Subject: Servo for the fork fingers of our warehouse shuttles

Hello,

We build shuttles that fetch totes from warehouse racks. Fingers on the fork swing out behind a tote and hold it while the fork pulls. We need a brushless bus servo to swing them, 12,000 a year. A stopped shuttle blocks an aisle, so a technician must be able to swap the servo quickly, without soldering.

It turns through 360 degrees, gives 0.11 N m at 353 degrees a second, and 0.78 N m at peak. Separately from that torque, the shaft must bear 50 kg (490 N) at rest, along its axis or across the middle of its spline. The shaft should rock less than 1 degree, and the servo must know its angle at power-up without a homing move.

Our levers have the usual 25-tooth, 8 mm servo spline, 6 mm long, and an M3 screw. The fork has four M4 screws on a 68 x 14 mm pattern. The supply is 24 V, at most 36 W for each servo. Power and RS485 run from servo to servo, and our harness has four-pin plugs at 1.5 mm pitch.

Everything, shaft included, has to stay within 85 x 42 mm in plan and 85 mm in height, and under 350 g, because it rides on a moving fork. Some of our sites are deep-freeze stores and others are hot, so it works from -40 to 80 °C. It sees vibration, condensation and splashes, which must not reach the gears or electronics.

We aim at 70 euros each. The fork may still change, so we don't want to spend more than 15,000 euros on tooling.

Regards,
Purchasing, shuttle systems

---

**What the finger asks of the servo**

Two loads matter, and they are unrelated. The drive needs 0.78 N m at peak. The shaft needs to bear 490 N, along it or across the spline. The first sizes motor and gears, the second sizes bearings and case.

**1. Motor beside the shaft, gears above both**

A motor in line with the shaft would stand between the shaft and the electronics, so sensing the output angle would need a hollow motor or a second board. I put the motor and the output bearing side by side under a deck, the gears on top of it, and one board across the bottom. The case is 56 x 38 mm.

A worm would save gears, but at about 64:1 it loses roughly half the torque. The motor below would then give 0.0244 x 64 x 0.5 = 0.78 N m with nothing left for a hot winding. Spur gears lose about 5% a mesh.

**2. Four spur stages on three gear axes**

- The tooth counts are 16:53, 23:65, 14:52 and 19:35, which make 64:1.
- The first and third gears share one pin. The second and third meshes therefore have equal centres, 13.2 mm. The output lies 16.2 mm from that pin.
- The largest wheel is 22.2 mm across.

The motor is 24 x 23 mm, wound for 4,500 rpm and 50 ohm at 24 V, so it gives 0.051 N m an ampere.

- **Peak:** 0.78 / (64 x 0.81 x 0.051) = 0.3 A. At 20 °C the winding passes 0.48 A. At 130 °C its resistance is about 1.43 times as high and it still passes 0.34 A, all of which the peak takes once magnets as hot are 12% weaker.
- **Speed:** 353 degrees a second needs 3,770 rpm. The rated torque takes 0.04 A, which leaves about 4,100 rpm before friction.

If the controller's current limit fails, the output sees 1.28 N m at 20 °C. The last mesh then carries 1.28 / 0.0105 = 122 N on 8 mm of face at module 0.6, about 80 MPa at the tooth root, and the third 70 N on 4 mm at module 0.4, about 110 MPa. That is too much for acetal at 80 °C and easy for steel.

**3. A tower for the pin above the motor**

The second gear's pin stands almost over the motor's pinion, so it can't go down into the deck. A tower 8.8 mm across carries it, and the gear's hollow drum turns round the tower with 0.5 mm of room. The motor pinion sits in the tower's foot and meets the first gear through a window.

**4. One bearing locates the shaft, the other only steadies it**

The lower bearing is a 608, 8 x 22 x 7 mm. A shoulder and a circlip hold its outer ring, and the magnet holder clamps its inner ring to the shaft. It takes the whole pull along the shaft, 490 / 1,370 = 0.36 of its static rating. Catalogues advise at most 0.25 for so small a bearing, to protect its running life. This pull acts at rest, where it counts as 0.5 x 490 = 245 N and leaves a factor of 1,370 / 245 = 5.6. Its maker has to confirm 490 N, or a stronger bearing replaces it. An upward pull presses the middle case against the gear cover, which carries the ears, so the case screws don't bear it. A push down goes through the circlip and the four case screws; the two near the output take 490 x 37.35 / 48.5 / 2 = 189 N each. Each clamps about 600 N, but at -40 °C the case shrinks 0.03 mm more than the steel, which frees nearly all of it; stainless screws have to be worked out.

The upper bearing is 8 x 14 x 4 mm and floats with 0.3 mm above it. The load across the spline acts 9.8 mm above its centre, and the bearings are 27.5 mm apart:

- lower bearing: 490 x 9.8 / 27.5 = 175 N
- upper bearing: 490 + 175 = 665 N

With a full complement of balls the upper one bears an estimated 675 N at rest. A second 608 would double that, and the height limit has room for it, but it makes the cover and shaft 3 mm taller and heavier. The small one is still drawn and has no margin for shock, so the 608 has to replace it before release. The shaft is not the limit: 4.8 N m on an 8 mm journal is about 95 MPa.

**5. A milled aluminium case**

The upper seat sees 665 / (14 x 4) = 12 MPa, and a plastic seat would creep under that at 80 °C. Die casting suits the volume, but dies for three pieces would pass the 15,000 euro tooling limit, and the seats would need milling anyway. So all three are milled from 6061-T6 and anodised.

The ears belong to the gear cover, close to the lever. The shaft is off centre, so the nearer ear takes 490 x 47.1 / 68 = 339 N of a pull, at 6 mm from the case wall. That is 18 MPa, counted on 27 x 5 mm. Across the spline the load tips the case: 490 x 18.8 / 14 / 2 = 329 N a screw, about 35 MPa on half an ear.

**6. Sensing without contact**

A potentiometer has a dead angle and wears. An aluminium holder carries a magnet from the shaft down to the board, where a chip reads the absolute angle. A ring magnet on the motor's rear shaft does the same for commutation. Each magnet stands 1.8 mm over the board, about half of it chip.

**7. Keeping water out**

- Shaft: an 8 x 1 mm O-ring, squeezed by about 13%.
- Seams: 0.8 mm cord in a gap of 0.58 mm.
- Screw heads: 0.5 mm cord in pockets 0.38 mm deep.
- Sockets: a sponge gasket round each, squeezed from 1.5 to 1 mm.

The sockets' own mouths stay open. An unused one at the end of a chain would leave live pins bare to the wet, so each servo's box has to hold a four-pin plug without wires, filled with silicone grease, to close it; the parts list lacks it yet.

**8. Cables**

Two parallel sockets open downward and chain the bus, at 3 A enough for two servos at 36 W. There is no fixed lead to solder. Inside, three phase leads and two thermistor leads run from the motor through a slot in the board to a flat plug. No wire crosses the moving joint.

**How each piece is made**

- **Case pieces:** milled from two sides. Deep pockets have wide corners, 4.3 mm or more in the middle case's chambers; the tight corners at the lips are shallow.
- **Output gear:** 16MnCr5, turned in one piece with its shaft, hobbed, case-hardened on the wheel and ground on both journals. A 6.7 mm waist lets the spline's hob run out.
- **Pinions:** 16MnCr5, turned, hobbed and case-hardened.
- **Wheels:** 42CrMo4 bar, already heat-treated, then turned, broached and hobbed. No later quench distorts the hole. A compound gear in one piece would stop the hob at the wheel's face, so each of these three pinions ends in a toothed stub that is pressed into its wheel.
- **Magnet holder:** turned from 6061-T6 hexagon bar.
- **Board:** four-layer FR4, varnished.
- **Gaskets, thermal pad and label:** die-cut.
- **Bought:** motor, bearings, circlip, hardened rollers as gear pins, shims, magnets, connectors, O-rings and screws.

**Order of assembly**

1. Press both pins into the middle case. Fit the lower bearing and circlip from below.
2. Fit pinion and magnet to the motor, and screw it under the deck.
3. Press the wheels on their pinions. Fit shims, the first gear, then the second.
4. Insert the output gear, then a shim and the third gear. Press on the upper bearing last, because it overhangs the third gear. Support the shaft's tail meanwhile, so that no force passes through balls.
5. Screw in the magnet holder, grease, and fit the upper seam seal, then the gear cover with its shaft seal.
6. Screw on the board and plug in the motor.
7. Fit the bottom cover with its seam seal, gaskets and thermal pad. Lay an O-ring in each screw's pocket, then fit four M2.5 x 45 screws through the whole case, crosswise to 0.3 N m. All screws get thread lock against vibration.
8. Stick on the label.

In the field, four M4 screws, the lever and the bus plugs free the servo. On the bench, the four long screws open both ends.

**Check against the brief**

| Target | Verdict |
|---|---|
| 360 degrees | Met; the controller sets the ends, there is no stop |
| 0.11 N m at 353 degrees a second | Not shown; about 4,100 rpm against 3,770 leaves 9% for friction, in the cold to be tested; fewer turns on the winding would add speed |
| 0.78 N m peak | Met at 20 °C, 1.28 N m by calculation; no margin at 130 °C, so a winding with fewer turns has to be worked out and the weaker magnets of a hot motor tested. At standstill the controller shuts off after 2 s; whether a finger must hold longer is to be asked |
| 490 N along the shaft | To be tested; 0.36 of the bearing's static rating, where catalogues advise at most 0.25 along the axis of so small a bearing for its running life; at rest the factor is 5.6. The magnet holder's stem sees 490 / 11.3 = 43 MPa plus its tightening, whose torque isn't set yet |
| 490 N across the spline | To be tested with a second 608; the drawn bearing has 665 N against an estimated 675 N |
| Rock under 1 degree | To be tested; thinned teeth give 0.41 degrees, and play on the pins adds to it |
| Angle known at power-up | Met, except at the very ends, where -180 and 180 degrees read alike |
| Spline, M3, M4 pattern, plugs | Met in size: 25 teeth, 7.9 x 6 mm, M3, 68 x 14 mm, four pins at 1.5 mm; the levers' fit on the spline to be tested, the plugs' make to be asked |
| 24 V, 36 W | Motor met, 24 x 0.48 = 11.5 W stalled at 20 °C and about 15 W at -40 °C; the board's draw to be tested |
| 85 x 42 x 85 mm | Met, 75 x 38 x 75.3 mm |
| Under 350 g | Met, 310 g |
| -40 to 80 °C, vibration | To be tested, once the case screws are settled |
| Condensation and splashes | To be tested; open socket mouths are the weak spot, and the harness plugs need a seal |
| Quick swap | No soldering, met: screws and plugs only; setting the new servo's address and zero to be worked out |
| 70 euros, 15,000 euros tooling | Not costed, quotes for 12,000 a year are needed; milling without dies, bought rollers as pins, bearings of standard size and one set of case screws serve it |

design.py (build123d, millimetres) builds the pieces and their assembly, and ends with product, the parts list, where each made piece names the folder of its shop programs. Its other words: bodies: what moves as one, the first standing still; joins: how the copies of a body hold; joints: a tree, each at 0 in the pose drawn; flexible: thin and springy; couples: gears, screws, belts and cables; cables: drawn only; order: each copy with the way it comes from, and how far; show: about six seconds of the product at work; stands: false if it is held, hung or bolted down; mounted: what a wall, door or bench holds; carries: the load of its use; yearly: how many are made in a year; spec: the ratings, loads, sizes and flows of such a product; drives: what moves each axis; tools: tool points with their payload; tolerances: datums, sizes and fits that matter, by piece. Part 1 of 2:

FILE: design.py
"""Brushless bus servo for warehouse shuttles: 360 degrees, four steel spur stages, three-part aluminium case."""
import math
from collections import namedtuple

from build123d import *


# ---------------------------------------------------------------- gear train
BACKLASH, CLOSE_BACKLASH = 0.03, 0.02  # taken off each gear's tooth; the less in the last two meshes
Gear = namedtuple("Gear", "module teeth shift backlash angle", defaults=(0, BACKLASH, 20))
MOTOR_PINION, WHEEL_1 = Gear(0.3, 16, 0.3), Gear(0.3, 53, -0.3)
PINION_1, WHEEL_2 = Gear(0.3, 23), Gear(0.3, 65)
PINION_2, WHEEL_3 = Gear(0.4, 14, 0.4, CLOSE_BACKLASH), Gear(0.4, 52, -0.4, CLOSE_BACKLASH)
PINION_3, OUTPUT_WHEEL = Gear(0.6, 19, 0, CLOSE_BACKLASH), Gear(0.6, 35, 0, CLOSE_BACKLASH)
SPLINE = Gear(0.3, 25, 0, 0.15, 25)  # servo spline 25T, 8 mm, a 60 degree V: the 25 degree hob thins the teeth to nearly pointed tips
MESHES = ((MOTOR_PINION, WHEEL_1), (PINION_1, WHEEL_2), (PINION_2, WHEEL_3), (PINION_3, OUTPUT_WHEEL))
MESH_EFFICIENCY = 0.95


def centres(a, b):
    return a.module * (a.teeth + b.teeth) / 2


def tip_d(gear):
    return gear.module * (gear.teeth + 2 + 2 * gear.shift)


CENTRE_X = -3.1
OUTPUT_X = CENTRE_X + centres(PINION_3, OUTPUT_WHEEL)
END_X = CENTRE_X - centres(PINION_2, WHEEL_3)
MOTOR_X = CENTRE_X - centres(MOTOR_PINION, WHEEL_1)

CENTRE_PIN_D, CENTRE_PIN_L = 3.5, 25.8  # needle roller DIN 5402
END_PIN_D, END_PIN_L = 2.5, 17.8  # needle roller DIN 5402
PIN_PRESS, PIN_SLIP = 0.02, 0.02  # in the deck, in the cover
RUN_1, RUN_2, RUN_3 = 0.03, 0.03, 0.015  # of each pinion on its pin; the wheel's press takes up part of it, most in the two thin ones
CENTRE_PIN_DRILL, END_PIN_DRILL, REAMER_ROOM = 3.2, 2.3, 0.6
SHIM_D, SHIM_T, SHIM_PLAY = 6, 0.3, 0.1
END_PLAY, GEAR_1_PLAY = 0.3, 0.1  # of the idlers under the cover, and of gear 1 under gear 3
STUB_PRESS, STUB_PLAY = 0.03, 0.02  # a stub of shortened teeth in its wheel: on the diameter, on flanks and roots
GEAR_EDGE = 0.15
PITCH, TAP_ROOM = {2: 0.4, 2.5: 0.45, 3: 0.5, 5: 0.8}, 1.5  # metric coarse threads, and the drilled depth under a tap
PINION_1_L, STUB_1_D, STUB_1_L, WHEEL_1_T = 5.3, 6.8, 1.6, 1.4
PINION_2_L, STUB_2_D, STUB_2_L, WHEEL_2_T = 8.5, 5.7, 1.9, 2.1
PINION_3_L, STUB_3_D, STUB_3_L, WHEEL_3_T = 13.1, 11, 4, 4
DRUM_D, DRUM_H, DRUM_EDGE = 13, 10.1, 0.5
DRUM_BORE, DRUM_TOP = 9.8, 1.7
DISH_D, DISH_FLOOR_D, DISH_DEPTH = 16.2, 14, 1.2
MOTOR_PINION_L, KNURL_D = 4.3, 2.05  # the shaft's end over its knurl

# The lower bearing locates the output shaft both ways; the upper one floats in the cover and takes side load only.
BEARING_BORE, BEARING_D, BEARING_T = 8, 14, 4  # the upper one, size MR148
INNER_RING_D, OUTER_RING_BORE, SHIELD_SINK = 9.6, 12.4, 0.3
BEARING_PLAY = 0.3  # over the upper bearing
LOWER_D, LOWER_T, LOWER_INNER_D, LOWER_OUTER_BORE = 22, 7, 12.1, 19.2  # size 608
LOWER_DEPTH, TAIL_HOLE = 4, 14  # the deck over the lower bearing, and its hole
CLIP_T, CLIP_LUG, CLIP_BACK, CLIP_HOLE, CLIP_GAP = 1, 4.2, 2.5, 2, 5.1  # circlip DIN 472, 22 x 1
CLIP_GROOVE_D, CLIP_GROOVE_W, CLIP_PLAY = 23, 1.1, 0.05

# Output gear: heights from the deck
JOURNAL_D = BEARING_BORE + 0.005  # k5
TAIL_D, TAIL_L, FOOT_D = BEARING_BORE - 0.005, 6.5, 10.5  # slides into the lower bearing, and ends short of its far face
TAIL_END = -LOWER_DEPTH - TAIL_L
NECK_D, NECK_TOP = 9.2, 18
HUB_D, HUB_Z = 16.6, 1.1
OUTPUT_WHEEL_Z, OUTPUT_WHEEL_T = 4.5, 8
JOURNAL_TOP, WAIST_D = 24, 6.7
SEAL_CONE = 30  # leads the shaft seal from the waist onto the journal
SPLINE_D, SPLINE_L, SPLINE_TOP, SPLINE_EDGE = 7.9, 6, 32.8, 0.6
HORN_THREAD, HORN_THREAD_L = 3, 7  # M3 for the lever's screw
STEM_THREAD, STEM_L, STEM_THREAD_L = 5, 7.5, 8.5  # M5: the magnet holder clamps the lower inner ring to the shaft
STEM_RELIEF_D, STEM_RELIEF_L = 3.8, 1.6
HOLDER_D, HOLDER_HEX, HEX_L, HEX_FACE_D = 7.8, 10, 5, 10.6
MAGNET_D, DISC_T, RING_T, RING_PLAY, GLUE_GAP = 6, 2.5, 2, 0.04, 0.1

# ---------------------------------------------------------------- case
LENGTH, WIDTH, CORNER_R = 56, 38, 2
BOTTOM_H, MIDDLE_H = 7.5, 32  # from seam to seam
LIP_INSET, LIP_R, LIP_H, LIP_PLAY, LIP_ROOM = 1.2, 2, 3, 0.05, 0.2
LIP_L, LIP_W = LENGTH - 2 * LIP_INSET, WIDTH - 2 * LIP_INSET
SEAM_CORD, REBATE_W, REBATE_H = 0.8, 0.58, 1.15
SCREW_PITCH_X, SCREW_PITCH_Y, SCREW_HOLE = 48.5, 31, 2.8
CASE_SCREWS = [(i * SCREW_PITCH_X / 2, j * SCREW_PITCH_Y / 2) for i in (-1, 1) for j in (-1, 1)]
EDGE, SMALL_EDGE, SEAL_EDGE, SEAM_EDGE = 0.3, 0.2, 0.2, 0.1

# Gear cover: heights from its seam
SHOULDER_H, TOP_H, BOSS_H = 24, 26.3, 27.3
TOP_X0, TOP_INSET, TOP_R, TOP_EDGE = -21.5, 0.5, 1.5, 0.4
SLOPE_X, SLOPE_ANGLE = -22.6, 25
BOSS_D, SHAFT_HOLE, SHAFT_HOLE_EDGE = 18.8, 8.3, 0.15
EAR_SPAN, EAR_W, EAR_Z, EAR_T, EAR_R, EAR_BLEND, EAR_ROOT_R = 75, 27, 14, 5, 1, 7, 0.5
EAR_EDGE_X = 30.8  # the ears' chamfer ends here
EAR_PITCH_X, EAR_PITCH_Y, EAR_HOLE = 68, 14, 4.8  # M4 clearance, ISO 273 coarse
EAR_HOLES = [(i * EAR_PITCH_X / 2, j * EAR_PITCH_Y / 2) for i in (-1, 1) for j in (-1, 1)]
GEAR_ROOM_L, GEAR_ROOM_W, GEAR_ROOM_R, GEAR_ROOM_H = 53.2, 33, 11.5, 16.5
UPPER_ROOM_X, UPPER_ROOM_L, THRUST_BOSS_D = 1, 47, 7
PIN_HOLE_H = 24.2
SHAFT_CORD, SEAL_GROOVE_D, SEAL_GROOVE_W, SEAL_LAND = 1, 9.75, 1.2, 0.4  # O-ring 8 x 1 in a closed groove
CASE_THREAD, CASE_THREAD_L = 2.5, 6.5  # M2.5
LABEL_X, LABEL_L, LABEL_W, LABEL_R, LABEL_T = -11.5, 17.2, 23.6, 1.5, 0.1

# Middle case: heights from its lower seam
DECK_H = MIDDLE_H + LIP_H
RECESS_D, RECESS_DEPTH = 16.8, 2
TOWER_D, TOWER_H = 8.8, 8.7  # carries the end pin inside the drum
CENTRE_PIN_DEPTH, END_PIN_DEPTH = 3, 5.5
BOARD_ROOM_H = 5.5
CHAMBER_L, CHAMBER_W, CHAMBER_R, CHAMBER_H, RIB_BLEND = 51.4, 33, 9.5, 21.4, 4.3
MOTOR_ROOM_H, MOTOR_PLAY = 29, 0.4
POST_D, POST_X, POST_Y, CORNER_POST = 5, -1.5, 12, (20.7, 11.8)
BOARD_SCREWS = [(POST_X, -POST_Y), (POST_X, POST_Y), CORNER_POST]
SMALL_THREAD, BOARD_THREAD_L = 2, 5.5  # M2
PILOT_PLAY, PILOT_DEPTH, PINION_HOLE, PINION_HOLE_H = 0.02, 1.8, 6, 36
MOTOR_SCREW_HOLE, MOTOR_SCREW_BORE, MOTOR_SCREW_SINK = 2.4, 4.2, 2.3

# Bottom cover
NOTCH_X, NOTCH_W, NOTCH_H = -9.6, 8.5, 5.3
NOTCH_Y, NOTCH_R, WELL_WALL = 10.2, 1.5, 1.4
WINDOW_W, WINDOW_R = 4.6, 0.8  # the socket's way through the roof of its notch
BOTTOM_LIP_H, FLOOR_T, LEDGE_H, HEAD_RELIEF_H = 2.5, 1.5, 6.3, 4.8
TRAY_L, TRAY_W, TRAY_R, SUMP_CORNER, SUMP_R = 51.8, 33.8, 10.5, 10, 3.1
BRIDGE_X, PEDESTAL_D, PEDESTAL_H = 2.5, 11, 5.8  # under the motor bridge
HEAD_BORE, HEAD_SINK = 4.8, 2.8
SCREW_CORD, SCREW_SEAL_D, SCREW_SEAL_H = 0.5, 3.7, 0.38  # O-ring 2.5 x 0.5, squeezed by the head; the depth is held to 0.02 from the head's seat
CASE_SCREW_L, SMALL_SCREW_L = 45, 6

# ---------------------------------------------------------------- motor and electrics
VOLTS, MOTOR_RPM, MOTOR_OHMS = 24, 4500, 50  # unloaded speed, and resistance from lead to lead
MOTOR_D, MOTOR_L, MOTOR_SHAFT_D, MOTOR_PILOT_D, MOTOR_PILOT_H = 24, 23, 2, 8, 1.5
MOTOR_SCREW_PITCH, MOTOR_THREAD_L, MOTOR_SHAFT_L = 14, 3, 6.4
ROTOR_D, ROTOR_L, AIR_GAP = 10.5, 15, 0.3
MOTOR_SCREWS = [(MOTOR_X, j * MOTOR_SCREW_PITCH / 2) for j in (-1, 1)]
BOARD_Z, BOARD_T, BOARD_PLAY, BOARD_HOLE = 7.3, 1.6, 0.3, 2.2
MAGNET_LIFT = 1.8  # over the board: 0.8 or 0.9 of chip, and the rest air
PAD_D, PAD_T = 10, 2  # squeezed by a quarter
SOCKET_L, SOCKET_W, SOCKET_H, SOCKET_R, SOCKET_WALL, SOCKET_PITCH = 8, 4, 7.2, 0.5, 0.6, 1.5
SOCKET_Y = 13.3
SOCKETS = [(NOTCH_X, j * SOCKET_Y) for j in (-1, 1)]
CATCH_L, CATCH_H, CATCH_Z = 2.8, 2.2, 4.6
GASKET_T, GASKET_WEB, GASKET_PLAY = 1.5, 1.5, 0.1  # squeezed by a third
HEADER_L, HEADER_W, HEADER_H, HEADER_WALL, HEADER_PITCH = 7.8, 4.5, 1.4, 0.6, 1.2  # Molex Pico-EZmate, 5 pins
HEADER_X, HEADER_Y, HEADER_FLOOR, PLUG_H, PLUG_GRIP = -16, 3.6, 0.3, 1.25, 0.04  # under the board
LEAD_D, LEAD_X, LEAD_SAG = 0.7, -22.6, 1.6  # the leads leave the motor's rear face
LEAD_SLOT_X, LEAD_SLOT_W, LEAD_SLOT_R = -22, 8.4, 1  # in the board's end; the plug passes it

# ---------------------------------------------------------------- heights above the floor
SEAM_Z = BOTTOM_H + MIDDLE_H
DECK_Z = BOTTOM_H + DECK_H
MOTOR_Z = BOTTOM_H + MOTOR_ROOM_H
GEAR_1_Z = DECK_Z - RECESS_DEPTH + SHIM_T
GEAR_2_Z = DECK_Z + TOWER_H + SHIM_T
GEAR_3_Z = GEAR_1_Z + PINION_1_L + GEAR_1_PLAY + SHIM_T
BOARD_TOP = BOARD_Z + BOARD_T
MAGNET_Z = BOARD_TOP + MAGNET_LIFT
LOWER_SEAT_H = DECK_H - LOWER_DEPTH
LOWER_Z = BOTTOM_H + LOWER_SEAT_H - LOWER_T
CLIP_GROOVE_H = LOWER_SEAT_H - LOWER_T - CLIP_T - CLIP_PLAY
HOLDER_L = LOWER_Z - MAGNET_Z
POST_H = BOARD_TOP - BOTTOM_H
ROOF_H = GEAR_2_Z + PINION_2_L + END_PLAY - SEAM_Z
THRUST_H = GEAR_3_Z + PINION_3_L + END_PLAY - SEAM_Z
SEAT_H = LIP_H + NECK_TOP + BEARING_T + BEARING_PLAY

UP = (Align.CENTER, Align.CENTER, Align.MIN)
DOWN = (Align.CENTER, Align.CENTER, Align.MAX)


# ---------------------------------------------------------------- sketches and features that pieces share
def polar(radius, angle):
    return radius * math.cos(angle), radius * math.sin(angle)


def core_d(thread):
    return round(thread - PITCH[thread], 2)


def toothed(gear, outside=None, play=0):
    """Involute teeth, the first on +x; outside shortens them, and play is added on flanks and roots."""
    pressure = math.radians(gear.angle)
    pitch = gear.module * gear.teeth / 2
    base, tip = pitch * math.cos(pressure), (outside or tip_d(gear)) / 2
    root = pitch - gear.module * (1.25 - gear.shift) + play
    thick = gear.module * (math.pi / 2 + 2 * gear.shift * math.tan(pressure)) - gear.backlash + 2 * play

    def half(radius):
        roll = math.acos(min(base / radius, 1))
        return thick / (2 * pitch) + math.tan(pressure) - pressure - math.tan(roll) + roll

    radii = (root, (root + tip) / 2, tip)
    step = 2 * math.pi / gear.teeth
    with BuildSketch() as outline:
        with BuildLine():
            for k in range(gear.teeth):
                rise = [polar(r, k * step - half(r)) for r in radii]
                fall = [polar(r, k * step + half(r)) for r in radii]
                ThreePointArc(*rise)
                ThreePointArc(rise[-1], polar(tip, k * step), fall[-1])
                ThreePointArc(*fall)
                ThreePointArc(fall[0], polar(root, (k + 0.5) * step), polar(root, (k + 1) * step - half(root)))
        make_face()
    return outline.sketch


def stub_hole(pinion, stub_d):
    """The broached hole that takes a pinion's stub."""
    return toothed(pinion, stub_d - STUB_PRESS, STUB_PLAY)


def turned(outline):
    """A half section of (diameter, z) corners, to revolve about z."""
    with BuildSketch(Plane.XZ) as section:
        Polygon(*[(d / 2, z) for d, z in outline], align=None)
    return section.sketch


def round_lip(more):
    """The outline of a locating lip, larger by so much all round."""
    with BuildSketch() as outline:
        RectangleRounded(LIP_L + 2 * more, LIP_W + 2 * more, LIP_R + more)
    return outline.sketch


def at_height(part, z):
    return part.edges().filter_by_position(Axis.Z, z - 0.001, z + 0.001).filter_by(Plane.XY)


def rims(part, z, *diameters):
    return [e for e in at_height(part, z).filter_by(GeomType.CIRCLE) if any(abs(2 * e.radius - d) < 0.001 for d in diameters)]


def rebate_mouth(part):
    return part.faces().sort_by(Axis.Z)[0].inner_wires().edges()


def ear_blend():
    """The centre of the arc that runs from an ear's side into a corner of the case."""
    y = EAR_W / 2 + EAR_BLEND
    return Vector(LENGTH / 2 - CORNER_R + math.sqrt((CORNER_R + EAR_BLEND) ** 2 - (y - WIDTH / 2 + CORNER_R) ** 2), y)


def ear_outline():
    """Both ears from above, with the body between them."""
    corner, blend = Vector(LENGTH / 2 - CORNER_R, WIDTH / 2 - CORNER_R), ear_blend()
    touch = corner + (blend - corner).normalized() * CORNER_R
    with BuildSketch() as outline:
        with BuildLine():
            Polyline((0, 0), (0, WIDTH / 2), (corner.X, WIDTH / 2))
            RadiusArc((corner.X, WIDTH / 2), touch, CORNER_R)
            RadiusArc(touch, (blend.X, EAR_W / 2), -EAR_BLEND)
            FilletPolyline((blend.X, EAR_W / 2), (EAR_SPAN / 2, EAR_W / 2), (EAR_SPAN / 2, 0), radius=EAR_R)
            Line((EAR_SPAN / 2, 0), (0, 0))
        make_face()
        mirror(about=Plane.XZ)
        mirror(about=Plane.YZ)
    return outline.sketch


def top_outline():
    end = LENGTH / 2 - TOP_INSET
    with BuildSketch() as outline:
        with Locations(((TOP_X0 + end) / 2, 0)):
            RectangleRounded(end - TOP_X0, WIDTH - 2 * TOP_INSET, TOP_R)
    return outline.sketch


def upper_room():
    """The cover's pocket for gear 3, gear 2's pinion and the output gear's neck"""
    with BuildSketch() as outline:
        with Locations((UPPER_ROOM_X, 0)):
            RectangleRounded(UPPER_ROOM_L, GEAR_ROOM_W, GEAR_ROOM_R)
    return outline.sketch


def chamber():
    """The motor's and the shaft's chambers, with two ribs and a corner that carry the board"""
    with BuildSketch() as outline:
        Rectangle(CHAMBER_L, CHAMBER_W)
        fillet([v for v in outline.vertices() if v.X < 0 or v.Y < 0], CHAMBER_R)
        with Locations((POST_X, -POST_Y - POST_D), (POST_X, POST_Y + POST_D)):
            SlotCenterToCenter(2 * POST_D, POST_D, rotation=90, mode=Mode.SUBTRACT)
        with Locations((CORNER_POST[0] + POST_D, CORNER_POST[1] + POST_D)):
            RectangleRounded(3 * POST_D, 3 * POST_D, POST_D / 2, mode=Mode.SUBTRACT)
        side_roots = [v for v in outline.vertices() if abs(v.Y) > CHAMBER_W / 2 - 0.01 and abs(v.X - POST_X) < POST_D]
        corner_roots = [v for v in outline.vertices() if v.X > POST_D and v.Y > 0 and (v.X > CHAMBER_L / 2 - 0.01 or v.Y > CHAMBER_W / 2 - 0.01)]
        fillet(side_roots + corner_roots, RIB_BLEND)
    return outline.sketch


def motor_room():
    """The motor's end of the chamber, which goes on up to the deck"""
    end, whole = MOTOR_X + MOTOR_D / 2 + MOTOR_PLAY, chamber()
    with BuildSketch() as outline:
        add(whole)
        with Locations((end, 0)):
            Rectangle(LENGTH, WIDTH, align=(Align.MIN, Align.CENTER), mode=Mode.SUBTRACT)
        fillet(outline.vertices().group_by(Axis.X)[-1], RIB_BLEND)
    return outline.sketch


def sump():
    """The bottom cover's lower pocket, round the screws, the socket wells and the pedestal"""
    x, y, well_x, well_y = TRAY_L / 2, TRAY_W / 2, NOTCH_X + NOTCH_W / 2 + WELL_WALL, NOTCH_Y - WELL_WALL
    half = [(x, y - SUMP_CORNER), (x - SUMP_CORNER, y), (well_x, y), (well_x, well_y), (-x, well_y)]
    with BuildSketch() as outline:
        Polygon(*half, *[(u, -v) for u, v in reversed(half)], align=None)
        fillet(outline.vertices(), SUMP_R)
        with Locations((BRIDGE_X, 0)):
            Circle(PEDESTAL_D / 2, mode=Mode.SUBTRACT)
    return outline.sketch


# ---------------------------------------------------------------- case
def ear_plate():
    """Both ears, chamfered where they stand free, with a radius at the root."""
    outline, ear_top = ear_outline(), EAR_Z + EAR_T
    with BuildPart() as plate:
        with BuildSketch(Plane.XY.offset(EAR_Z)):
            add(outline)
        extrude(amount=EAR_T)
        chamfer(at_height(plate, ear_top), EDGE)
        with BuildSketch(Plane.XY.offset(EAR_Z)):
            add(outline)
            Rectangle(2 * EAR_EDGE_X, WIDTH + 2, mode=Mode.INTERSECT)
        extrude(amount=EAR_T)
        with BuildSketch(Plane.XZ):
            with Locations((0, ear_top + EAR_ROOT_R / 2)):
                Rectangle(LENGTH + 2 * EAR_ROOT_R, EAR_ROOT_R)
            with Locations(*[(i * (LENGTH / 2 + EAR_ROOT_R), ear_top + EAR_ROOT_R) for i in (-1, 1)]):
                Circle(EAR_ROOT_R, mode=Mode.SUBTRACT)
        extrude(amount=WIDTH / 2 - CORNER_R - EDGE, both=True)
    return plate.part


def make_gear_cover():
    ears, top, upper, skirt, rebate = ear_plate(), top_outline(), upper_room(), round_lip(LIP_PLAY), round_lip(REBATE_W)
    ear_top = EAR_Z + EAR_T
    with BuildPart() as cover:
        # body, sloped at the label end
        with BuildSketch():
            RectangleRounded(LENGTH, WIDTH, CORNER_R)
        extrude(amount=SHOULDER_H)
        run = LENGTH / 2 + SLOPE_X + 1
        with BuildSketch(Plane.XZ):
            Polygon((SLOPE_X, SHOULDER_H), (SLOPE_X - run, SHOULDER_H), (SLOPE_X - run, SHOULDER_H - run * math.tan(math.radians(SLOPE_ANGLE))), align=None)
        extrude(amount=WIDTH, both=True, mode=Mode.SUBTRACT)
        shoulder = cover.edges().filter_by_position(Axis.Z, ear_top, SHOULDER_H + 1).filter_by(Axis.Z, reverse=True)
        chamfer([e for e in shoulder if abs(e.center().X - SLOPE_X) > 0.01], SMALL_EDGE)
        # ears, raised top and boss
        add(ears)
        with BuildSketch(Plane.XY.offset(SHOULDER_H)):
            add(top)
        extrude(amount=TOP_H - SHOULDER_H)
        chamfer(at_height(cover, TOP_H), TOP_EDGE)
        with Locations((OUTPUT_X, 0, TOP_H)):
            Cylinder(BOSS_D / 2, BOSS_H - TOP_H, align=UP)
        # skirt, seal rebate and gear pockets
        extrude(skirt, amount=LIP_H + LIP_ROOM, mode=Mode.SUBTRACT)
        extrude(rebate, amount=REBATE_H, mode=Mode.SUBTRACT)
        with BuildSketch():
            RectangleRounded(GEAR_ROOM_L, GEAR_ROOM_W, GEAR_ROOM_R)
        extrude(amount=GEAR_ROOM_H, mode=Mode.SUBTRACT)
        extrude(upper, amount=ROOF_H, mode=Mode.SUBTRACT)
        with Locations((CENTRE_X, 0, THRUST_H)):
            Cylinder(THRUST_BOSS_D / 2, ROOF_H - THRUST_H, align=UP)
        # bearing seat, shaft seal and pin holes
        with Locations((OUTPUT_X, 0)):
            Cylinder(BEARING_D / 2, SEAT_H, align=UP, mode=Mode.SUBTRACT)
            Cylinder(SHAFT_HOLE / 2, BOSS_H, align=UP, mode=Mode.SUBTRACT)
        with Locations((OUTPUT_X, 0, SEAT_H + SEAL_LAND)):
            Cylinder(SEAL_GROOVE_D / 2, SEAL_GROOVE_W, align=UP, mode=Mode.SUBTRACT)
        for x, d, drill in ((CENTRE_X, CENTRE_PIN_D, CENTRE_PIN_DRILL), (END_X, END_PIN_D, END_PIN_DRILL)):
            with Locations((x, 0)):
                Cylinder((d + PIN_SLIP) / 2, PIN_HOLE_H, align=UP, mode=Mode.SUBTRACT)
                Cylinder(drill / 2, PIN_HOLE_H + REAMER_ROOM, align=UP, mode=Mode.SUBTRACT)
        with Locations(*[(x, y, LIP_H + LIP_ROOM) for x, y in CASE_SCREWS]):
            Cylinder(CASE_THREAD / 2, CASE_THREAD_L, align=UP, mode=Mode.SUBTRACT)
            Cylinder(core_d(CASE_THREAD) / 2, CASE_THREAD_L + TAP_ROOM, align=UP, mode=Mode.SUBTRACT)
        with Locations(*EAR_HOLES):
            Cylinder(EAR_HOLE / 2, ear_top, align=UP, mode=Mode.SUBTRACT)
        chamfer(rims(cover, BOSS_H, BOSS_D) + rims(cover, ear_top, EAR_HOLE), SMALL_EDGE)
        chamfer(rims(cover, BOSS_H, SHAFT_HOLE), SHAFT_HOLE_EDGE)
        chamfer(rims(cover, ROOF_H, BEARING_D, END_PIN_D + PIN_SLIP) + rims(cover, THRUST_H, CENTRE_PIN_D + PIN_SLIP), EDGE)
        chamfer(rebate_mouth(cover), SEAL_EDGE)
    return cover.part


def make_middle_case():
    lip, skirt, rebate, chambers, motor = round_lip(0), round_lip(LIP_PLAY), round_lip(REBATE_W), chamber(), motor_room()
    floor, tower_top = DECK_H - RECESS_DEPTH, DECK_H + TOWER_H
    with BuildPart() as case:
        with BuildSketch():
            RectangleRounded(LENGTH, WIDTH, CORNER_R)
        extrude(amount=MIDDLE_H)
        chamfer(at_height(case, MIDDLE_H), SEAM_EDGE)
        extrude(lip, amount=DECK_H)
        chamfer(at_height(case, DECK_H), EDGE)
        # deck: gear 1's recess, the tower, pin holes and the output shaft's hole
        with Locations((CENTRE_X, 0, DECK_H)):
            Cylinder(RECESS_D / 2, RECESS_DEPTH, align=DOWN, mode=Mode.SUBTRACT)
            Cylinder((CENTRE_PIN_D - PIN_PRESS) / 2, RECESS_DEPTH + CENTRE_PIN_DEPTH, align=DOWN, mode=Mode.SUBTRACT)
            Cylinder(CENTRE_PIN_DRILL / 2, DECK_H, align=DOWN, mode=Mode.SUBTRACT)
        with Locations((END_X, 0, tower_top)):
            Cylinder(TOWER_D / 2, TOWER_H, align=DOWN)
            Cylinder((END_PIN_D - PIN_PRESS) / 2, END_PIN_DEPTH, align=DOWN, mode=Mode.SUBTRACT)
            Cylinder(END_PIN_DRILL / 2, END_PIN_DEPTH + REAMER_ROOM, align=DOWN, mode=Mode.SUBTRACT)
        with Locations((OUTPUT_X, 0, DECK_H)):
            Cylinder(TAIL_HOLE / 2, DECK_H, align=DOWN, mode=Mode.SUBTRACT)
        with Locations(*CASE_SCREWS):
            Cylinder(SCREW_HOLE / 2, DECK_H, align=UP, mode=Mode.SUBTRACT)
        chamfer(rims(case, DECK_H, SCREW_HOLE), SMALL_EDGE)
        chamfer(rims(case, DECK_H, TAIL_HOLE) + rims(case, floor, CENTRE_PIN_D - PIN_PRESS) + rims(case, tower_top, END_PIN_D - PIN_PRESS, TOWER_D), EDGE)
        # underside: board room, posts and chambers
        extrude(skirt, amount=BOARD_ROOM_H, mode=Mode.SUBTRACT)
        extrude(rebate, amount=REBATE_H, mode=Mode.SUBTRACT)
        extrude(chambers, amount=CHAMBER_H, dir=(0, 0, 1), mode=Mode.SUBTRACT)
        extrude(motor, amount=MOTOR_ROOM_H, dir=(0, 0, 1), mode=Mode.SUBTRACT)
        with Locations(*[(x, y, POST_H) for x, y in BOARD_SCREWS]):
            Cylinder(POST_D / 2, BOARD_ROOM_H - POST_H, align=UP)
            Cylinder(SMALL_THREAD / 2, BOARD_THREAD_L, align=UP, mode=Mode.SUBTRACT)
            Cylinder(core_d(SMALL_THREAD) / 2, BOARD_THREAD_L + TAP_ROOM, align=UP, mode=Mode.SUBTRACT)
        # the lower bearing's seat and its circlip's groove
        with Locations((OUTPUT_X, 0)):
            Cylinder(LOWER_D / 2, LOWER_SEAT_H, align=UP, mode=Mode.SUBTRACT)
        with Locations((OUTPUT_X, 0, CLIP_GROOVE_H)):
            Cylinder(CLIP_GROOVE_D / 2, CLIP_GROOVE_W, align=UP, mode=Mode.SUBTRACT)
        # the motor's pilot, its screws, and the pinion's hole that opens toward gear 1
        with Locations((MOTOR_X, 0)):
            Cylinder((MOTOR_PILOT_D + PILOT_PLAY) / 2, MOTOR_ROOM_H + PILOT_DEPTH, align=UP, mode=Mode.SUBTRACT)
            Cylinder(PINION_HOLE / 2, PINION_HOLE_H, align=UP, mode=Mode.SUBTRACT)
        chamfer(rims(case, MOTOR_ROOM_H, MOTOR_PILOT_D + PILOT_PLAY) + rims(case, CHAMBER_H, LOWER_D), EDGE)
        chamfer(rebate_mouth(case), SEAL_EDGE)
        with Locations(*[(x, y, DECK_H) for x, y in MOTOR_SCREWS]):
            CounterBoreHole(MOTOR_SCREW_HOLE / 2, MOTOR_SCREW_BORE / 2, MOTOR_SCREW_SINK, DECK_H - MOTOR_ROOM_H + 1)
    return case.part


def make_bottom_cover():
    lip, lower = round_lip(0), sump()
    top = BOTTOM_H + BOTTOM_LIP_H
    with BuildPart() as cover:
        with BuildSketch():
            RectangleRounded(LENGTH, WIDTH, CORNER_R)
        extrude(amount=BOTTOM_H)
        chamfer(at_height(cover, 0), EDGE)
        chamfer(at_height(cover, BOTTOM_H), SEAM_EDGE)
        # lip and pockets
        extrude(lip, amount=top)
        chamfer(at_height(cover, top), EDGE)
        with BuildSketch(Plane.XY.offset(LEDGE_H)):
            RectangleRounded(TRAY_L, TRAY_W, TRAY_R)
        extrude(amount=top, mode=Mode.SUBTRACT)
        with BuildSketch(Plane.XY.offset(FLOOR_T)):
            add(lower)
        extrude(amount=LEDGE_H - FLOOR_T, mode=Mode.SUBTRACT)
        with Locations((BRIDGE_X, 0, PEDESTAL_H)):
            Cylinder(PEDESTAL_D / 2, top, align=UP, mode=Mode.SUBTRACT)
        with Locations((*CORNER_POST, HEAD_RELIEF_H)):
            Cylinder(HEAD_BORE / 2, top, align=UP, mode=Mode.SUBTRACT)
        # a notch for each bus socket, with a window in its roof
        with BuildSketch():
            with Locations((NOTCH_X, -WIDTH / 2), (NOTCH_X, WIDTH / 2)):
                RectangleRounded(NOTCH_W, WIDTH - 2 * NOTCH_Y, NOTCH_R)
        extrude(amount=NOTCH_H, mode=Mode.SUBTRACT)
        with BuildSketch():
            with Locations(*SOCKETS):
                RectangleRounded(NOTCH_W, WINDOW_W, WINDOW_R)
        extrude(amount=LEDGE_H, mode=Mode.SUBTRACT)
        # screw heads and their seals
        with Locations(*CASE_SCREWS):
            for d, h in ((HEAD_BORE, HEAD_SINK), (SCREW_SEAL_D, HEAD_SINK + SCREW_SEAL_H), (SCREW_HOLE, top)):
                Cylinder(d / 2, h, align=UP, mode=Mode.SUBTRACT)
    return cover.part


def make_label():
    with BuildPart() as label:
        with BuildSketch():
            RectangleRounded(LABEL_L, LABEL_W, LABEL_R)
        extrude(amount=LABEL_T)
    return label.part


# ---------------------------------------------------------------- gears
def output_outline():
    """The output gear's outside, from the tail to the spline."""
    wheel, low, high, e = tip_d(OUTPUT_WHEEL), OUTPUT_WHEEL_Z, OUTPUT_WHEEL_Z + OUTPUT_WHEEL_T, EDGE
    foot, cone = SPLINE_TOP - SPLINE_L, (JOURNAL_D - WAIST_D) / 2 / math.tan(math.radians(SEAL_CONE))
    return [(TAIL_D - 2 * e, TAIL_END), (TAIL_D, TAIL_END + e), (TAIL_D, -LOWER_DEPTH), (FOOT_D, -LOWER_DEPTH), (FOOT_D, HUB_Z - e),
            (FOOT_D + 2 * e, HUB_Z), (HUB_D - 2 * e, HUB_Z), (HUB_D, HUB_Z + e), (HUB_D, low), (wheel - 2 * e, low), (wheel, low + e),
            (wheel, high - e), (wheel - 2 * e, high), (NECK_D + 2 * e, high), (NECK_D, high + e), (NECK_D, NECK_TOP),
            (JOURNAL_D, NECK_TOP), (JOURNAL_D, JOURNAL_TOP), (WAIST_D, JOURNAL_TOP + cone), (WAIST_D, foot),
            (SPLINE_D, foot + SPLINE_EDGE), (SPLINE_D, SPLINE_TOP - SPLINE_EDGE), (SPLINE_D - 2 * SPLINE_EDGE, SPLINE_TOP)]


def tapped_hole(thread, depth, mouth, way):
    """The half section of a blind thread, from its mouth inward."""
    core, end = core_d(thread), mouth + way * depth
    return [(thread + 2 * SMALL_EDGE, mouth), (thread, mouth + way * SMALL_EDGE), (thread, end), (core, end),
            (core, end + way * TAP_ROOM), (0, end + way * TAP_ROOM)]


def make_output_gear():
    for_lever = tapped_hole(HORN_THREAD, HORN_THREAD_L, SPLINE_TOP, -1)
    for_holder = tapped_hole(STEM_THREAD, STEM_THREAD_L, TAIL_END, 1)
    section = turned(output_outline() + for_lever + for_holder[::-1])
    cuts = [(toothed(OUTPUT_WHEEL, tip_d(OUTPUT_WHEEL) + 0.1), OUTPUT_WHEEL_Z, OUTPUT_WHEEL_T), (toothed(SPLINE, SPLINE_D + 0.1), SPLINE_TOP - SPLINE_L, SPLINE_L)]
    with BuildPart() as gear:
        revolve(section, Axis.Z)
        for teeth, z, length in cuts:
            with BuildSketch(Plane.XY.offset(z)):
                Circle(tip_d(OUTPUT_WHEEL))
                add(teeth, mode=Mode.SUBTRACT)
            extrude(amount=length, mode=Mode.SUBTRACT)
    return gear.part


def pinion_outline(gear, length, stub_d=None, stub_l=0):
    """A pinion's outside, from its stub to its free end."""
    d, e = tip_d(gear), GEAR_EDGE
    stub = [(stub_d - 2 * EDGE, 0), (stub_d, EDGE), (stub_d, stub_l), (d, stub_l)] if stub_d else [(d - 2 * e, 0), (d, e)]
    return stub + [(d, length - e), (d - 2 * e, length)]


def wheel_outline(gear, thickness):
    d, e = tip_d(gear), GEAR_EDGE
    return [(d - 2 * e, 0), (d, e), (d, thickness - e), (d - 2 * e, thickness)]


def drum_outline():
    return [(DRUM_D, WHEEL_2_T), (DRUM_D, DRUM_H - DRUM_EDGE), (DRUM_D - 2 * DRUM_EDGE, DRUM_H)]


def pinion(gear, bore, length, *stub):
    e = GEAR_EDGE
    section = turned(pinion_outline(gear, length, *stub) + [(bore + 2 * e, length), (bore, length - e), (bore, e), (bore + 2 * e, 0)])
    teeth = toothed(gear, tip_d(gear) + 0.1)
    with BuildPart() as part:
        revolve(section, Axis.Z)
        extrude(teeth, amount=length, dir=(0, 0, 1), mode=Mode.INTERSECT)
    return part.part


def wheel(gear, outline, hole):
    section, teeth, height = turned(outline), toothed(gear, tip_d(gear) + 0.1), max(z for d, z in outline)
    with BuildPart() as part:
        revolve(section, Axis.Z)
        extrude(teeth, amount=height, dir=(0, 0, 1), mode=Mode.INTERSECT)
        extrude(hole, amount=height, dir=(0, 0, 1), mode=Mode.SUBTRACT)
    return part.part


def make_motor_pinion():
    return pinion(MOTOR_PINION, MOTOR_SHAFT_D, MOTOR_PINION_L)


def make_pinion_1():
    return pinion(PINION_1, CENTRE_PIN_D + RUN_1, PINION_1_L, STUB_1_D, STUB_1_L)


def make_pinion_2():
    return pinion(PINION_2, END_PIN_D + RUN_2, PINION_2_L, STUB_2_D, STUB_2_L)


def make_pinion_3():
    return pinion(PINION_3, CENTRE_PIN_D + RUN_3, PINION_3_L, STUB_3_D, STUB_3_L)


def make_wheel_1():
    return wheel(WHEEL_1, [(0, 0), *wheel_outline(WHEEL_1, WHEEL_1_T), (0, WHEEL_1_T)], stub_hole(PINION_1, STUB_1_D))


def make_wheel_2():
    hollow = [(0, DRUM_H - DRUM_TOP), (DRUM_BORE, DRUM_H - DRUM_TOP), (DRUM_BORE, 0)]
    return wheel(WHEEL_2, [*hollow, *wheel_outline(WHEEL_2, WHEEL_2_T), *drum_outline(), (0, DRUM_H)], stub_hole(PINION_2, STUB_2_D))


def make_wheel_3():
    dish = [(DISH_D, WHEEL_3_T), (DISH_FLOOR_D, WHEEL_3_T - DISH_DEPTH), (0, WHEEL_3_T - DISH_DEPTH)]
    return wheel(WHEEL_3, [(0, 0), *wheel_outline(WHEEL_3, WHEEL_3_T), *dish], stub_hole(PINION_3, STUB_3_D))


def holder_outline():
    """From the magnet's end over the hexagon, whose corners are turned off at each face, to the threaded stem."""
    e, low, corners = SMALL_EDGE, HOLDER_L - HEX_L, HEX_FACE_D + 4 * EDGE
    relief, top, lead = HOLDER_L + STEM_RELIEF_L, HOLDER_L + STEM_L, (STEM_THREAD - STEM_RELIEF_D) / 2
    return [(HOLDER_D - 2 * e, 0), (HOLDER_D, e), (HOLDER_D, low), (HEX_FACE_D, low), (corners, low + 2 * EDGE),
            (corners, HOLDER_L - 2 * EDGE), (HEX_FACE_D, HOLDER_L), (STEM_RELIEF_D, HOLDER_L), (STEM_RELIEF_D, relief),
            (STEM_THREAD, relief), (STEM_THREAD, top - lead), (STEM_RELIEF_D, top)]


def make_magnet_holder():
    section = turned([(0, 0), *holder_outline(), (0, HOLDER_L + STEM_L)])
    with BuildPart() as holder:
        revolve(section, Axis.Z)
        with BuildSketch():
            RegularPolygon(HOLDER_HEX / 2, 6, major_radius=False)
        extrude(amount=HOLDER_L + STEM_L, mode=Mode.INTERSECT)
        Cylinder((MAGNET_D + GLUE_GAP) / 2, DISC_T, align=UP, mode=Mode.SUBTRACT)
    return holder.part


# ---------------------------------------------------------------- board
def board_outline():
    with BuildSketch() as outline:
        RectangleRounded(TRAY_L - 2 * BOARD_PLAY, TRAY_W - 2 * BOARD_PLAY, TRAY_R - BOARD_PLAY)
        with Locations((LEAD_SLOT_X, HEADER_Y)):
            RectangleRounded(LEAD_SLOT_W, LEAD_SLOT_W, LEAD_SLOT_R, align=(Align.MAX, Align.CENTER), mode=Mode.SUBTRACT)
    return outline.sketch


def make_control_board():
    outline = board_outline()
    with BuildPart() as board:
        extrude(outline, amount=BOARD_T)
        with Locations(*BOARD_SCREWS):
            Cylinder(BOARD_HOLE / 2, BOARD_T, align=UP, mode=Mode.SUBTRACT)
    return board.part


def make_thermal_pad():  # at its free thickness
    with BuildPart() as pad:
        Cylinder(PAD_D / 2, PAD_T, align=UP)
    return pad.part


def gasket_outline(web):
    """Length, width and corner radius of the gasket's hole, with so much added all round."""
    more = GASKET_PLAY + web
    return SOCKET_L + 2 * more, SOCKET_W + 2 * more, SOCKET_R + more


def make_socket_gasket():  # closed-cell silicone sponge, at its free thickness
    with BuildPart() as gasket:
        with BuildSketch():
            RectangleRounded(*gasket_outline(GASKET_WEB))
            RectangleRounded(*gasket_outline(0), mode=Mode.SUBTRACT)
        extrude(amount=GASKET_T)
    return gasket.part


# ---------------------------------------------------------------- bought parts
def ring(bore, d, height, edge=0):
    with BuildPart() as part:
        Cylinder(d / 2, height, align=UP)
        if edge:
            chamfer(part.edges().filter_by(GeomType.CIRCLE), edge)
        if bore:
            Cylinder(bore / 2, height, align=UP, mode=Mode.SUBTRACT)
    return part.part


def o_ring(bore, cord):
    with BuildPart() as part:
        Torus((bore + cord) / 2, cord / 2)
    return part.part


def cap_screw(d, length, head_d, key):
    """ISO 4762."""
    with BuildPart() as screw:
        Cylinder(head_d / 2, d, align=UP)
        Cylinder(d / 2, length, align=DOWN)
        chamfer(at_height(screw, d) + at_height(screw, -length), SMALL_EDGE)
        with BuildSketch(Plane.XY.offset(d)):
            RegularPolygon(key / 2, 6, major_radius=False)
        extrude(amount=-0.55 * d, mode=Mode.SUBTRACT)
    return screw.part


def make_case_screw():
    return cap_screw(CASE_THREAD, CASE_SCREW_L, 4.5, 2)


def make_small_screw():
    return cap_screw(SMALL_THREAD, SMALL_SCREW_L, 3.8, 1.5)


def make_centre_pin():
    return ring(0, CENTRE_PIN_D, CENTRE_PIN_L, EDGE)


def make_end_pin():
    return ring(0, END_PIN_D, END_PIN_L, EDGE)


def make_centre_shim():
    return ring(CENTRE_PIN_D + SHIM_PLAY, SHIM_D, SHIM_T)


def make_end_shim():
    return ring(END_PIN_D + SHIM_PLAY, SHIM_D, SHIM_T)


def make_output_magnet():
    return ring(0, MAGNET_D, DISC_T, GEAR_EDGE)


def make_motor_magnet():
    return ring(MOTOR_SHAFT_D + RING_PLAY, MAGNET_D, RING_T, GEAR_EDGE)


def make_shaft_seal():
    return o_ring(BEARING_BORE, SHAFT_CORD)


def make_screw_seal():
    return o_ring(CASE_THREAD, SCREW_CORD)


def make_seam_seal():
    """An O-ring as it lies stretched round a lip."""
    path = round_lip(REBATE_W / 2).wire()
    with BuildPart() as seal:
        with BuildSketch(Plane(origin=path @ 0, z_dir=path % 0)):
            Circle(SEAM_CORD / 2)
        sweep(path=path)
    return seal.part


def make_bearing_inner_ring():
    return ring(BEARING_BORE, INNER_RING_D, BEARING_T, 0.1)


def shielded_ring(inner_d, bore, d, width, edge):
    """An outer ring, with balls and shields as one ring"""
    outer, shields = ring(bore, d, width, edge), ring(inner_d + 0.1, bore, width - 2 * SHIELD_SINK)
    with BuildPart() as part:
        add(outer)
        with Locations((0, 0, SHIELD_SINK)):
            add(shields)
    return part.part


def make_bearing_outer_ring():
    return shielded_ring(INNER_RING_D, OUTER_RING_BORE, BEARING_D, BEARING_T, GEAR_EDGE)


def make_lower_inner_ring():
    return ring(BEARING_BORE, LOWER_INNER_D, LOWER_T, 0.1)


def make_lower_outer_ring():
    return shielded_ring(LOWER_INNER_D, LOWER_OUTER_BORE, LOWER_D, LOWER_T, EDGE)


def make_circlip():
    """As it lies in its groove; it thins toward its lugs."""
    outer = CLIP_GROOVE_D / 2
    reach, across = outer - CLIP_LUG + CLIP_HOLE, CLIP_GAP / 2 + CLIP_HOLE
    turn = math.asin(across / reach)
    with BuildPart() as clip:
        with BuildSketch() as flat:
            Circle(outer + CLIP_BACK)
            with Locations((0, -0.2 * CLIP_BACK)):
                Circle(outer - 0.8 * CLIP_BACK, mode=Mode.SUBTRACT)
            with Locations(Rot(0, 0, math.degrees(turn)) * Pos(-CLIP_GAP / 4, -outer)):
                Rectangle(2 * CLIP_HOLE + CLIP_GAP / 2, 2 * CLIP_LUG)
            mirror(about=Plane.YZ)
            Circle(outer, mode=Mode.INTERSECT)
            Rectangle(CLIP_GAP, 2 * outer, align=(Align.CENTER, Align.MAX), mode=Mode.SUBTRACT)
            fillet(flat.vertices(), 0.2 * CLIP_BACK)
            with Locations(*[(i * across, -reach * math.cos(turn)) for i in (-1, 1)]):
                Circle(CLIP_HOLE / 2, mode=Mode.SUBTRACT)
        extrude(amount=CLIP_T)
    return clip.part


def make_motor_stator():
    with BuildPart() as can:
        Cylinder(MOTOR_D / 2, MOTOR_L, align=DOWN)
        Cylinder(MOTOR_PILOT_D / 2, MOTOR_PILOT_H, align=UP)
        chamfer(rims(can, 0, MOTOR_D) + at_height(can, -MOTOR_L) + at_height(can, MOTOR_PILOT_H), EDGE)
        Hole(MOTOR_SHAFT_D / 2 + 0.02)
        with Locations((0, 0, -MOTOR_L / 2)):
            Cylinder(ROTOR_D / 2 + AIR_GAP, ROTOR_L + 2 * AIR_GAP, mode=Mode.SUBTRACT)
        with GridLocations(0, MOTOR_SCREW_PITCH, 1, 2):
            Cylinder(SMALL_THREAD / 2, MOTOR_THREAD_L, align=DOWN, mode=Mode.SUBTRACT)
    return can.part


def make_motor_rotor():
    with BuildPart() as shaft:
        with Locations((0, 0, MOTOR_SHAFT_L)):
            Cylinder(KNURL_D / 2, MOTOR_PINION_L, align=DOWN)
            Cylinder(MOTOR_SHAFT_D / 2, MOTOR_Z + MOTOR_SHAFT_L - MAGNET_Z - EDGE, align=DOWN)
        with Locations((0, 0, -MOTOR_L / 2)):
            Cylinder(ROTOR_D / 2, ROTOR_L)
        chamfer(at_height(shaft, MOTOR_SHAFT_L), SMALL_EDGE)
    return shaft.part


def make_bus_socket():
    """Four pins in a shroud, with a catch in its outer wall and key slots in the inner one."""
    floor = SOCKET_H / 4
    with BuildPart() as socket:
        Box(SOCKET_L, SOCKET_W, SOCKET_H, align=UP)
        fillet(socket.edges().filter_by(Axis.Z), SOCKET_R)
        with Locations((0, 0, floor)):
            Box(SOCKET_L - 2 * SOCKET_WALL, SOCKET_W - 2 * SOCKET_WALL, SOCKET_H, align=UP, mode=Mode.SUBTRACT)
            with GridLocations(SOCKET_PITCH, 0, 4, 1):
                Box(0.5, 0.5, SOCKET_H / 2, align=UP)
        with Locations((0, -SOCKET_W / 2, CATCH_Z)):
            Box(CATCH_L, SOCKET_WALL, CATCH_H, align=UP, mode=Mode.SUBTRACT)
        with Locations(*[(i * 1.5 * SOCKET_PITCH, SOCKET_W / 2, CATCH_Z) for i in (-1, 1)]):
            Box(SOCKET_WALL, 3 * SOCKET_WALL, SOCKET_H, align=UP, mode=Mode.SUBTRACT)
    return socket.part


def make_motor_socket():
    """A low tray, notched for the leads and the key; the plug is pressed into it from above."""
    with BuildPart() as socket:
        Box(HEADER_W, HEADER_L, HEADER_H, align=UP)
        with Locations((0, 0, HEADER_FLOOR)):
            Box(HEADER_W - 2 * HEADER_WALL, HEADER_L - 2 * HEADER_WALL, HEADER_H, align=UP, mode=Mode.SUBTRACT)
        with Locations((-HEADER_W / 2, 0, HEADER_FLOOR)), GridLocations(0, HEADER_PITCH, 1, 5):
            Box(3 * HEADER_WALL, LEAD_D + 0.1, HEADER_H, align=UP, mode=Mode.SUBTRACT)
        with Locations((HEADER_W / 2, HEADER_PITCH, HEADER_FLOOR)):
            Box(3 * HEADER_WALL, HEADER_PITCH, HEADER_H, align=UP, mode=Mode.SUBTRACT)
    return socket.part


def make_motor_plug():
    """Five crimps in a row, and a key off the middle."""
    with BuildPart() as plug:
        Box(HEADER_W - 2 * HEADER_WALL + PLUG_GRIP, HEADER_L - 2 * HEADER_WALL + PLUG_GRIP, PLUG_H, align=UP)
        with Locations((HEADER_W / 2 - HEADER_WALL, HEADER_PITCH)):
            Box(2 * HEADER_WALL, HEADER_PITCH, PLUG_H, align=UP)
        with BuildSketch(Plane.YZ.offset(-HEADER_W / 2)):
            with Locations((0, PLUG_H / 2)), GridLocations(HEADER_PITCH, 0, 5, 1):
                Circle(LEAD_D / 2 + 0.05)
        extrude(amount=HEADER_W / 2, mode=Mode.SUBTRACT)
    return plug.part


# ---------------------------------------------------------------- assembly
def meshing(turn, driver, driven, toward):
    """The turn that puts a gear in mesh with one at `turn`, from which it lies in the direction `toward`."""
    return toward + 180 + 180 / driven.teeth - (turn - toward) * driver.teeth / driven.teeth

GEAR_3_TURN = meshing(0, OUTPUT_WHEEL, PINION_3, 180)
GEAR_2_TURN = meshing(GEAR_3_TURN, WHEEL_3, PINION_2, 180)
GEAR_1_TURN = meshing(GEAR_2_TURN, WHEEL_2, PINION_1, 0)
MOTOR_TURN = meshing(GEAR_1_TURN, WHEEL_1, MOTOR_PINION, 180)
OVER = (180, 0, 0)

if __name__ == "__main__":
    case_screw, small_screw, screw_seal, seam_seal = make_case_screw(), make_small_screw(), make_screw_seal(), make_seam_seal()
    centre_shim, bus_socket, socket_gasket = make_centre_shim(), make_bus_socket(), make_socket_gasket()
    assembly = Compound(children=[
        Location((0, 0, BOTTOM_H)) * make_middle_case(),  # Middle case-1
        Location((0, 0, SEAM_Z)) * make_gear_cover(),  # Gear cover-1
        Location((0, 0, 0)) * make_bottom_cover(),  # Bottom cover-1
        Location((LABEL_X, 0, SEAM_Z + TOP_H)) * make_label(),  # Label-1
        Location((OUTPUT_X, 0, DECK_Z)) * make_output_gear(),  # Output gear-1
        Location((OUTPUT_X, 0, DECK_Z + NECK_TOP)) * make_bearing_inner_ring(),  # Bearing inner ring-1
        Location((OUTPUT_X, 0, DECK_Z + NECK_TOP)) * make_bearing_outer_ring(),  # Bearing outer ring-1
        Location((OUTPUT_X, 0, LOWER_Z)) * make_lower_inner_ring(),  # Lower bearing inner ring-1
        Location((OUTPUT_X, 0, LOWER_Z)) * make_lower_outer_ring(),  # Lower bearing outer ring-1
        Location((OUTPUT_X, 0, LOWER_Z - CLIP_T)) * make_circlip(),  # Bearing circlip-1
        Location((OUTPUT_X, 0, MAGNET_Z)) * make_magnet_holder(),  # Magnet holder-1
        Location((OUTPUT_X, 0, MAGNET_Z)) * make_output_magnet(),  # Output encoder magnet-1
        Location((CENTRE_X, 0, DECK_Z - RECESS_DEPTH - CENTRE_PIN_DEPTH)) * make_centre_pin(),  # Centre pin-1
        Location((END_X, 0, DECK_Z + TOWER_H - END_PIN_DEPTH)) * make_end_pin(),  # End pin-1
        *[Location((CENTRE_X, 0, z - SHIM_T)) * centre_shim for z in (GEAR_1_Z, GEAR_3_Z)],  # Centre shim
        Location((END_X, 0, GEAR_2_Z - SHIM_T)) * make_end_shim(),  # End shim-1
        Location((CENTRE_X, 0, GEAR_1_Z), (0, 0, GEAR_1_TURN)) * make_pinion_1(),  # First pinion-1
        Location((CENTRE_X, 0, GEAR_1_Z + STUB_1_L - WHEEL_1_T), (0, 0, GEAR_1_TURN)) * make_wheel_1(),  # First gear-1
        Location((END_X, 0, GEAR_2_Z), (0, 0, GEAR_2_TURN)) * make_pinion_2(),  # Second pinion-1
        Location((END_X, 0, GEAR_2_Z + STUB_2_L - DRUM_H), (0, 0, GEAR_2_TURN)) * make_wheel_2(),  # Second gear-1
        Location((CENTRE_X, 0, GEAR_3_Z + PINION_3_L), (180, 0, -GEAR_3_TURN)) * make_pinion_3(),  # Third pinion-1
        Location((CENTRE_X, 0, GEAR_3_Z + PINION_3_L - STUB_3_L), (0, 0, GEAR_3_TURN)) * make_wheel_3(),  # Third gear-1
        Location((MOTOR_X, 0, MOTOR_Z)) * make_motor_stator(),  # Motor stator-1
        Location((MOTOR_X, 0, MOTOR_Z)) * make_motor_rotor(),  # Motor rotor-1
        Location((MOTOR_X, 0, MOTOR_Z + MOTOR_SHAFT_L - MOTOR_PINION_L), (0, 0, MOTOR_TURN)) * make_motor_pinion(),  # Motor pinion-1
        Location((MOTOR_X, 0, MAGNET_Z)) * make_motor_magnet(),  # Motor encoder magnet-1
        *[Location((x, y, DECK_Z - MOTOR_SCREW_SINK)) * small_screw for x, y in MOTOR_SCREWS],  # Motor screw, thread lock
        Location((0, 0, BOARD_Z)) * make_control_board(),  # Control board-1
        *[Location((x, y, BOARD_Z), OVER) * small_screw for x, y in BOARD_SCREWS],  # Board screw, thread lock
        *[Location((x, y, BOARD_Z), (180, 0, 180 * (y < 0))) * bus_socket for x, y in SOCKETS],  # Bus socket
        *[Location((x, y, LEDGE_H)) * socket_gasket for x, y in SOCKETS],  # Socket gasket
        Location((HEADER_X, HEADER_Y, BOARD_Z), OVER) * make_motor_socket(),  # Motor socket-1
        Location((HEADER_X, HEADER_Y, BOARD_Z - HEADER_FLOOR), OVER) * make_motor_plug(),  # Motor plug-1
        Location((BRIDGE_X, 0, (PEDESTAL_H + BOARD_Z - PAD_T) / 2)) * make_thermal_pad(),  # Thermal pad-1
        Location((OUTPUT_X, 0, SEAM_Z + SEAT_H + SEAL_LAND + SEAL_GROOVE_W / 2)) * make_shaft_seal(),  # Shaft seal-1
        *[Location((0, 0, z + REBATE_H / 2)) * seam_seal for z in (BOTTOM_H, SEAM_Z)],  # Seam seal
        *[Location((x, y, HEAD_SINK + SCREW_SEAL_H / 2)) * screw_seal for x, y in CASE_SCREWS],  # Screw seal
        *[Location((x, y, HEAD_SINK), OVER) * case_screw for x, y in CASE_SCREWS],  # Case screw, thread lock
    ])


# ---------------------------------------------------------------- product
def copies(name, count):
    return [f"{name}-{k + 1}" for k in range(count)]


def made(folder, material, finish):
    return {"folder": folder, "material": material, "finish": finish}


def bought(name, material, finish, grams):
    return {"bought": name, "material": material, "finish": finish, "grams": grams}


def hinge(name, x, z, **more):
    return {"name": name, "type": "hinge", "on": "case", "moves": name, "at": [x, 0, z], "axis": [0, 0, 1], **more}


def stage(follows, drive, pinion_gear, wheel_gear, pinion_copy, wheel_copy):
    return {"follows": follows, "drive": drive, "ratio": -wheel_gear.teeth / pinion_gear.teeth, "between": [pinion_copy, wheel_copy]}


def from_above(*names, travel=35):
    return {"put": list(names), "from": [0, 0, 1], "travel": travel}


def from_below(*names, travel=35):
    return {"put": list(names), "from": [0, 0, -1], "travel": travel}


def group(name, first, *steps):
    return {"group": name, "steps": [{"put": first}, *steps]}


def bore(x, z, d, position=0.02, size="H7"):
    return {"at": [x, 0, z], "d": d, "size": size, "position": position, "ra": 0.8}


def face(x, y, z, place=0.02):
    return {"at": [x, y, z], "place": place}


def walls(more, z):
    """The four sides of a lip, a skirt or a seal's rebate."""
    return [face(i * (LIP_L / 2 + more), j * (LIP_W / 2 + more), z) for i, j in ((1, 0), (-1, 0), (0, 1), (0, -1))]


def thread(male, d, start, end, y=0):
    return {"male": male, "d": d, "pitch": PITCH[d], "from": [0, y, start], "to": [0, y, end]}


def motor_lead(k, colour):
    """From the motor's rear face through the slot in the board, and in a slack loop into the plug."""
    y, z = HEADER_Y + k * HEADER_PITCH, BOARD_Z - HEADER_FLOOR - PLUG_H / 2
    outer, bend = LEAD_SLOT_X - 3 * LEAD_D, 3.5 * LEAD_D
    return {"d": LEAD_D, "finish": f"{colour} plastic", "through": [
        ["case", [LEAD_X, y, MOTOR_Z - MOTOR_L], [0, 0, -1]],
        ["case", [outer, y, z - LEAD_SAG + bend], [0, 0, -1]],
        ["case", [outer + bend, y, z - LEAD_SAG], [1, 0, 0]],
        ["case", [HEADER_X - HEADER_W / 2 + HEADER_WALL, y, z], [1, 0, 0]]]}


ALUMINIUM, BLACK = "aluminium 6061-T6", "black anodised"
GEAR_STEEL, TOUGH_STEEL = "case-hardening steel 16MnCr5", "alloy steel 42CrMo4"  # the latter as quenched and tempered bar

TORQUE_CONSTANT, STALL_AMPS = VOLTS / (MOTOR_RPM * math.pi / 30), VOLTS / MOTOR_OHMS
STALL_TORQUE = round(TORQUE_CONSTANT * STALL_AMPS * math.prod(MESH_EFFICIENCY * b.teeth / a.teeth for a, b in MESHES), 2)
MOTOR = (f"brushless DC motor 24 x 23, {VOLTS} V, {MOTOR_RPM} rpm, {MOTOR_OHMS} ohm, {STALL_AMPS} A stall, {TORQUE_CONSTANT * STALL_AMPS:.3f} N m peak, "
         "class F, 10k thermistor in the winding, double shaft 2, knurled")  # wound to order

# The 490 N pull along the shaft goes through the lower bearing alone: 0.36 of its static rating of 1370 N.
# Across the spline it puts 175 N on the lower bearing and 665 N on the upper one, whose 21 balls of 1/16 inch bear 675 N at rest.
# The tight inner ring and the cold case each take up some of the upper one's clearance.
BEARING = "ball bearing MR148ZZ 8 x 14 x 4, full complement, clearance MC5"
LOWER_BEARING = "ball bearing 608ZZ 8 x 22 x 7"

product = {
    "name": "Brushless logistics servo",
    "yearly": 12000,
    "pieces": {
        "Middle case": made("middle_case", ALUMINIUM, BLACK),
        "Gear cover": made("gear_cover", ALUMINIUM, BLACK),
        "Bottom cover": made("bottom_cover", ALUMINIUM, BLACK),
        "Label": made("label", "PET", "black plastic"),
        "Output gear": {**made("output_gear", GEAR_STEEL, "steel"), "threads": [thread(False, STEM_THREAD, TAIL_END, TAIL_END + STEM_THREAD_L)]},
        "First gear": made("first_gear", TOUGH_STEEL, "steel"),
        "First pinion": made("first_pinion", GEAR_STEEL, "steel"),
        "Second gear": made("second_gear", TOUGH_STEEL, "steel"),
        "Second pinion": made("second_pinion", GEAR_STEEL, "steel"),
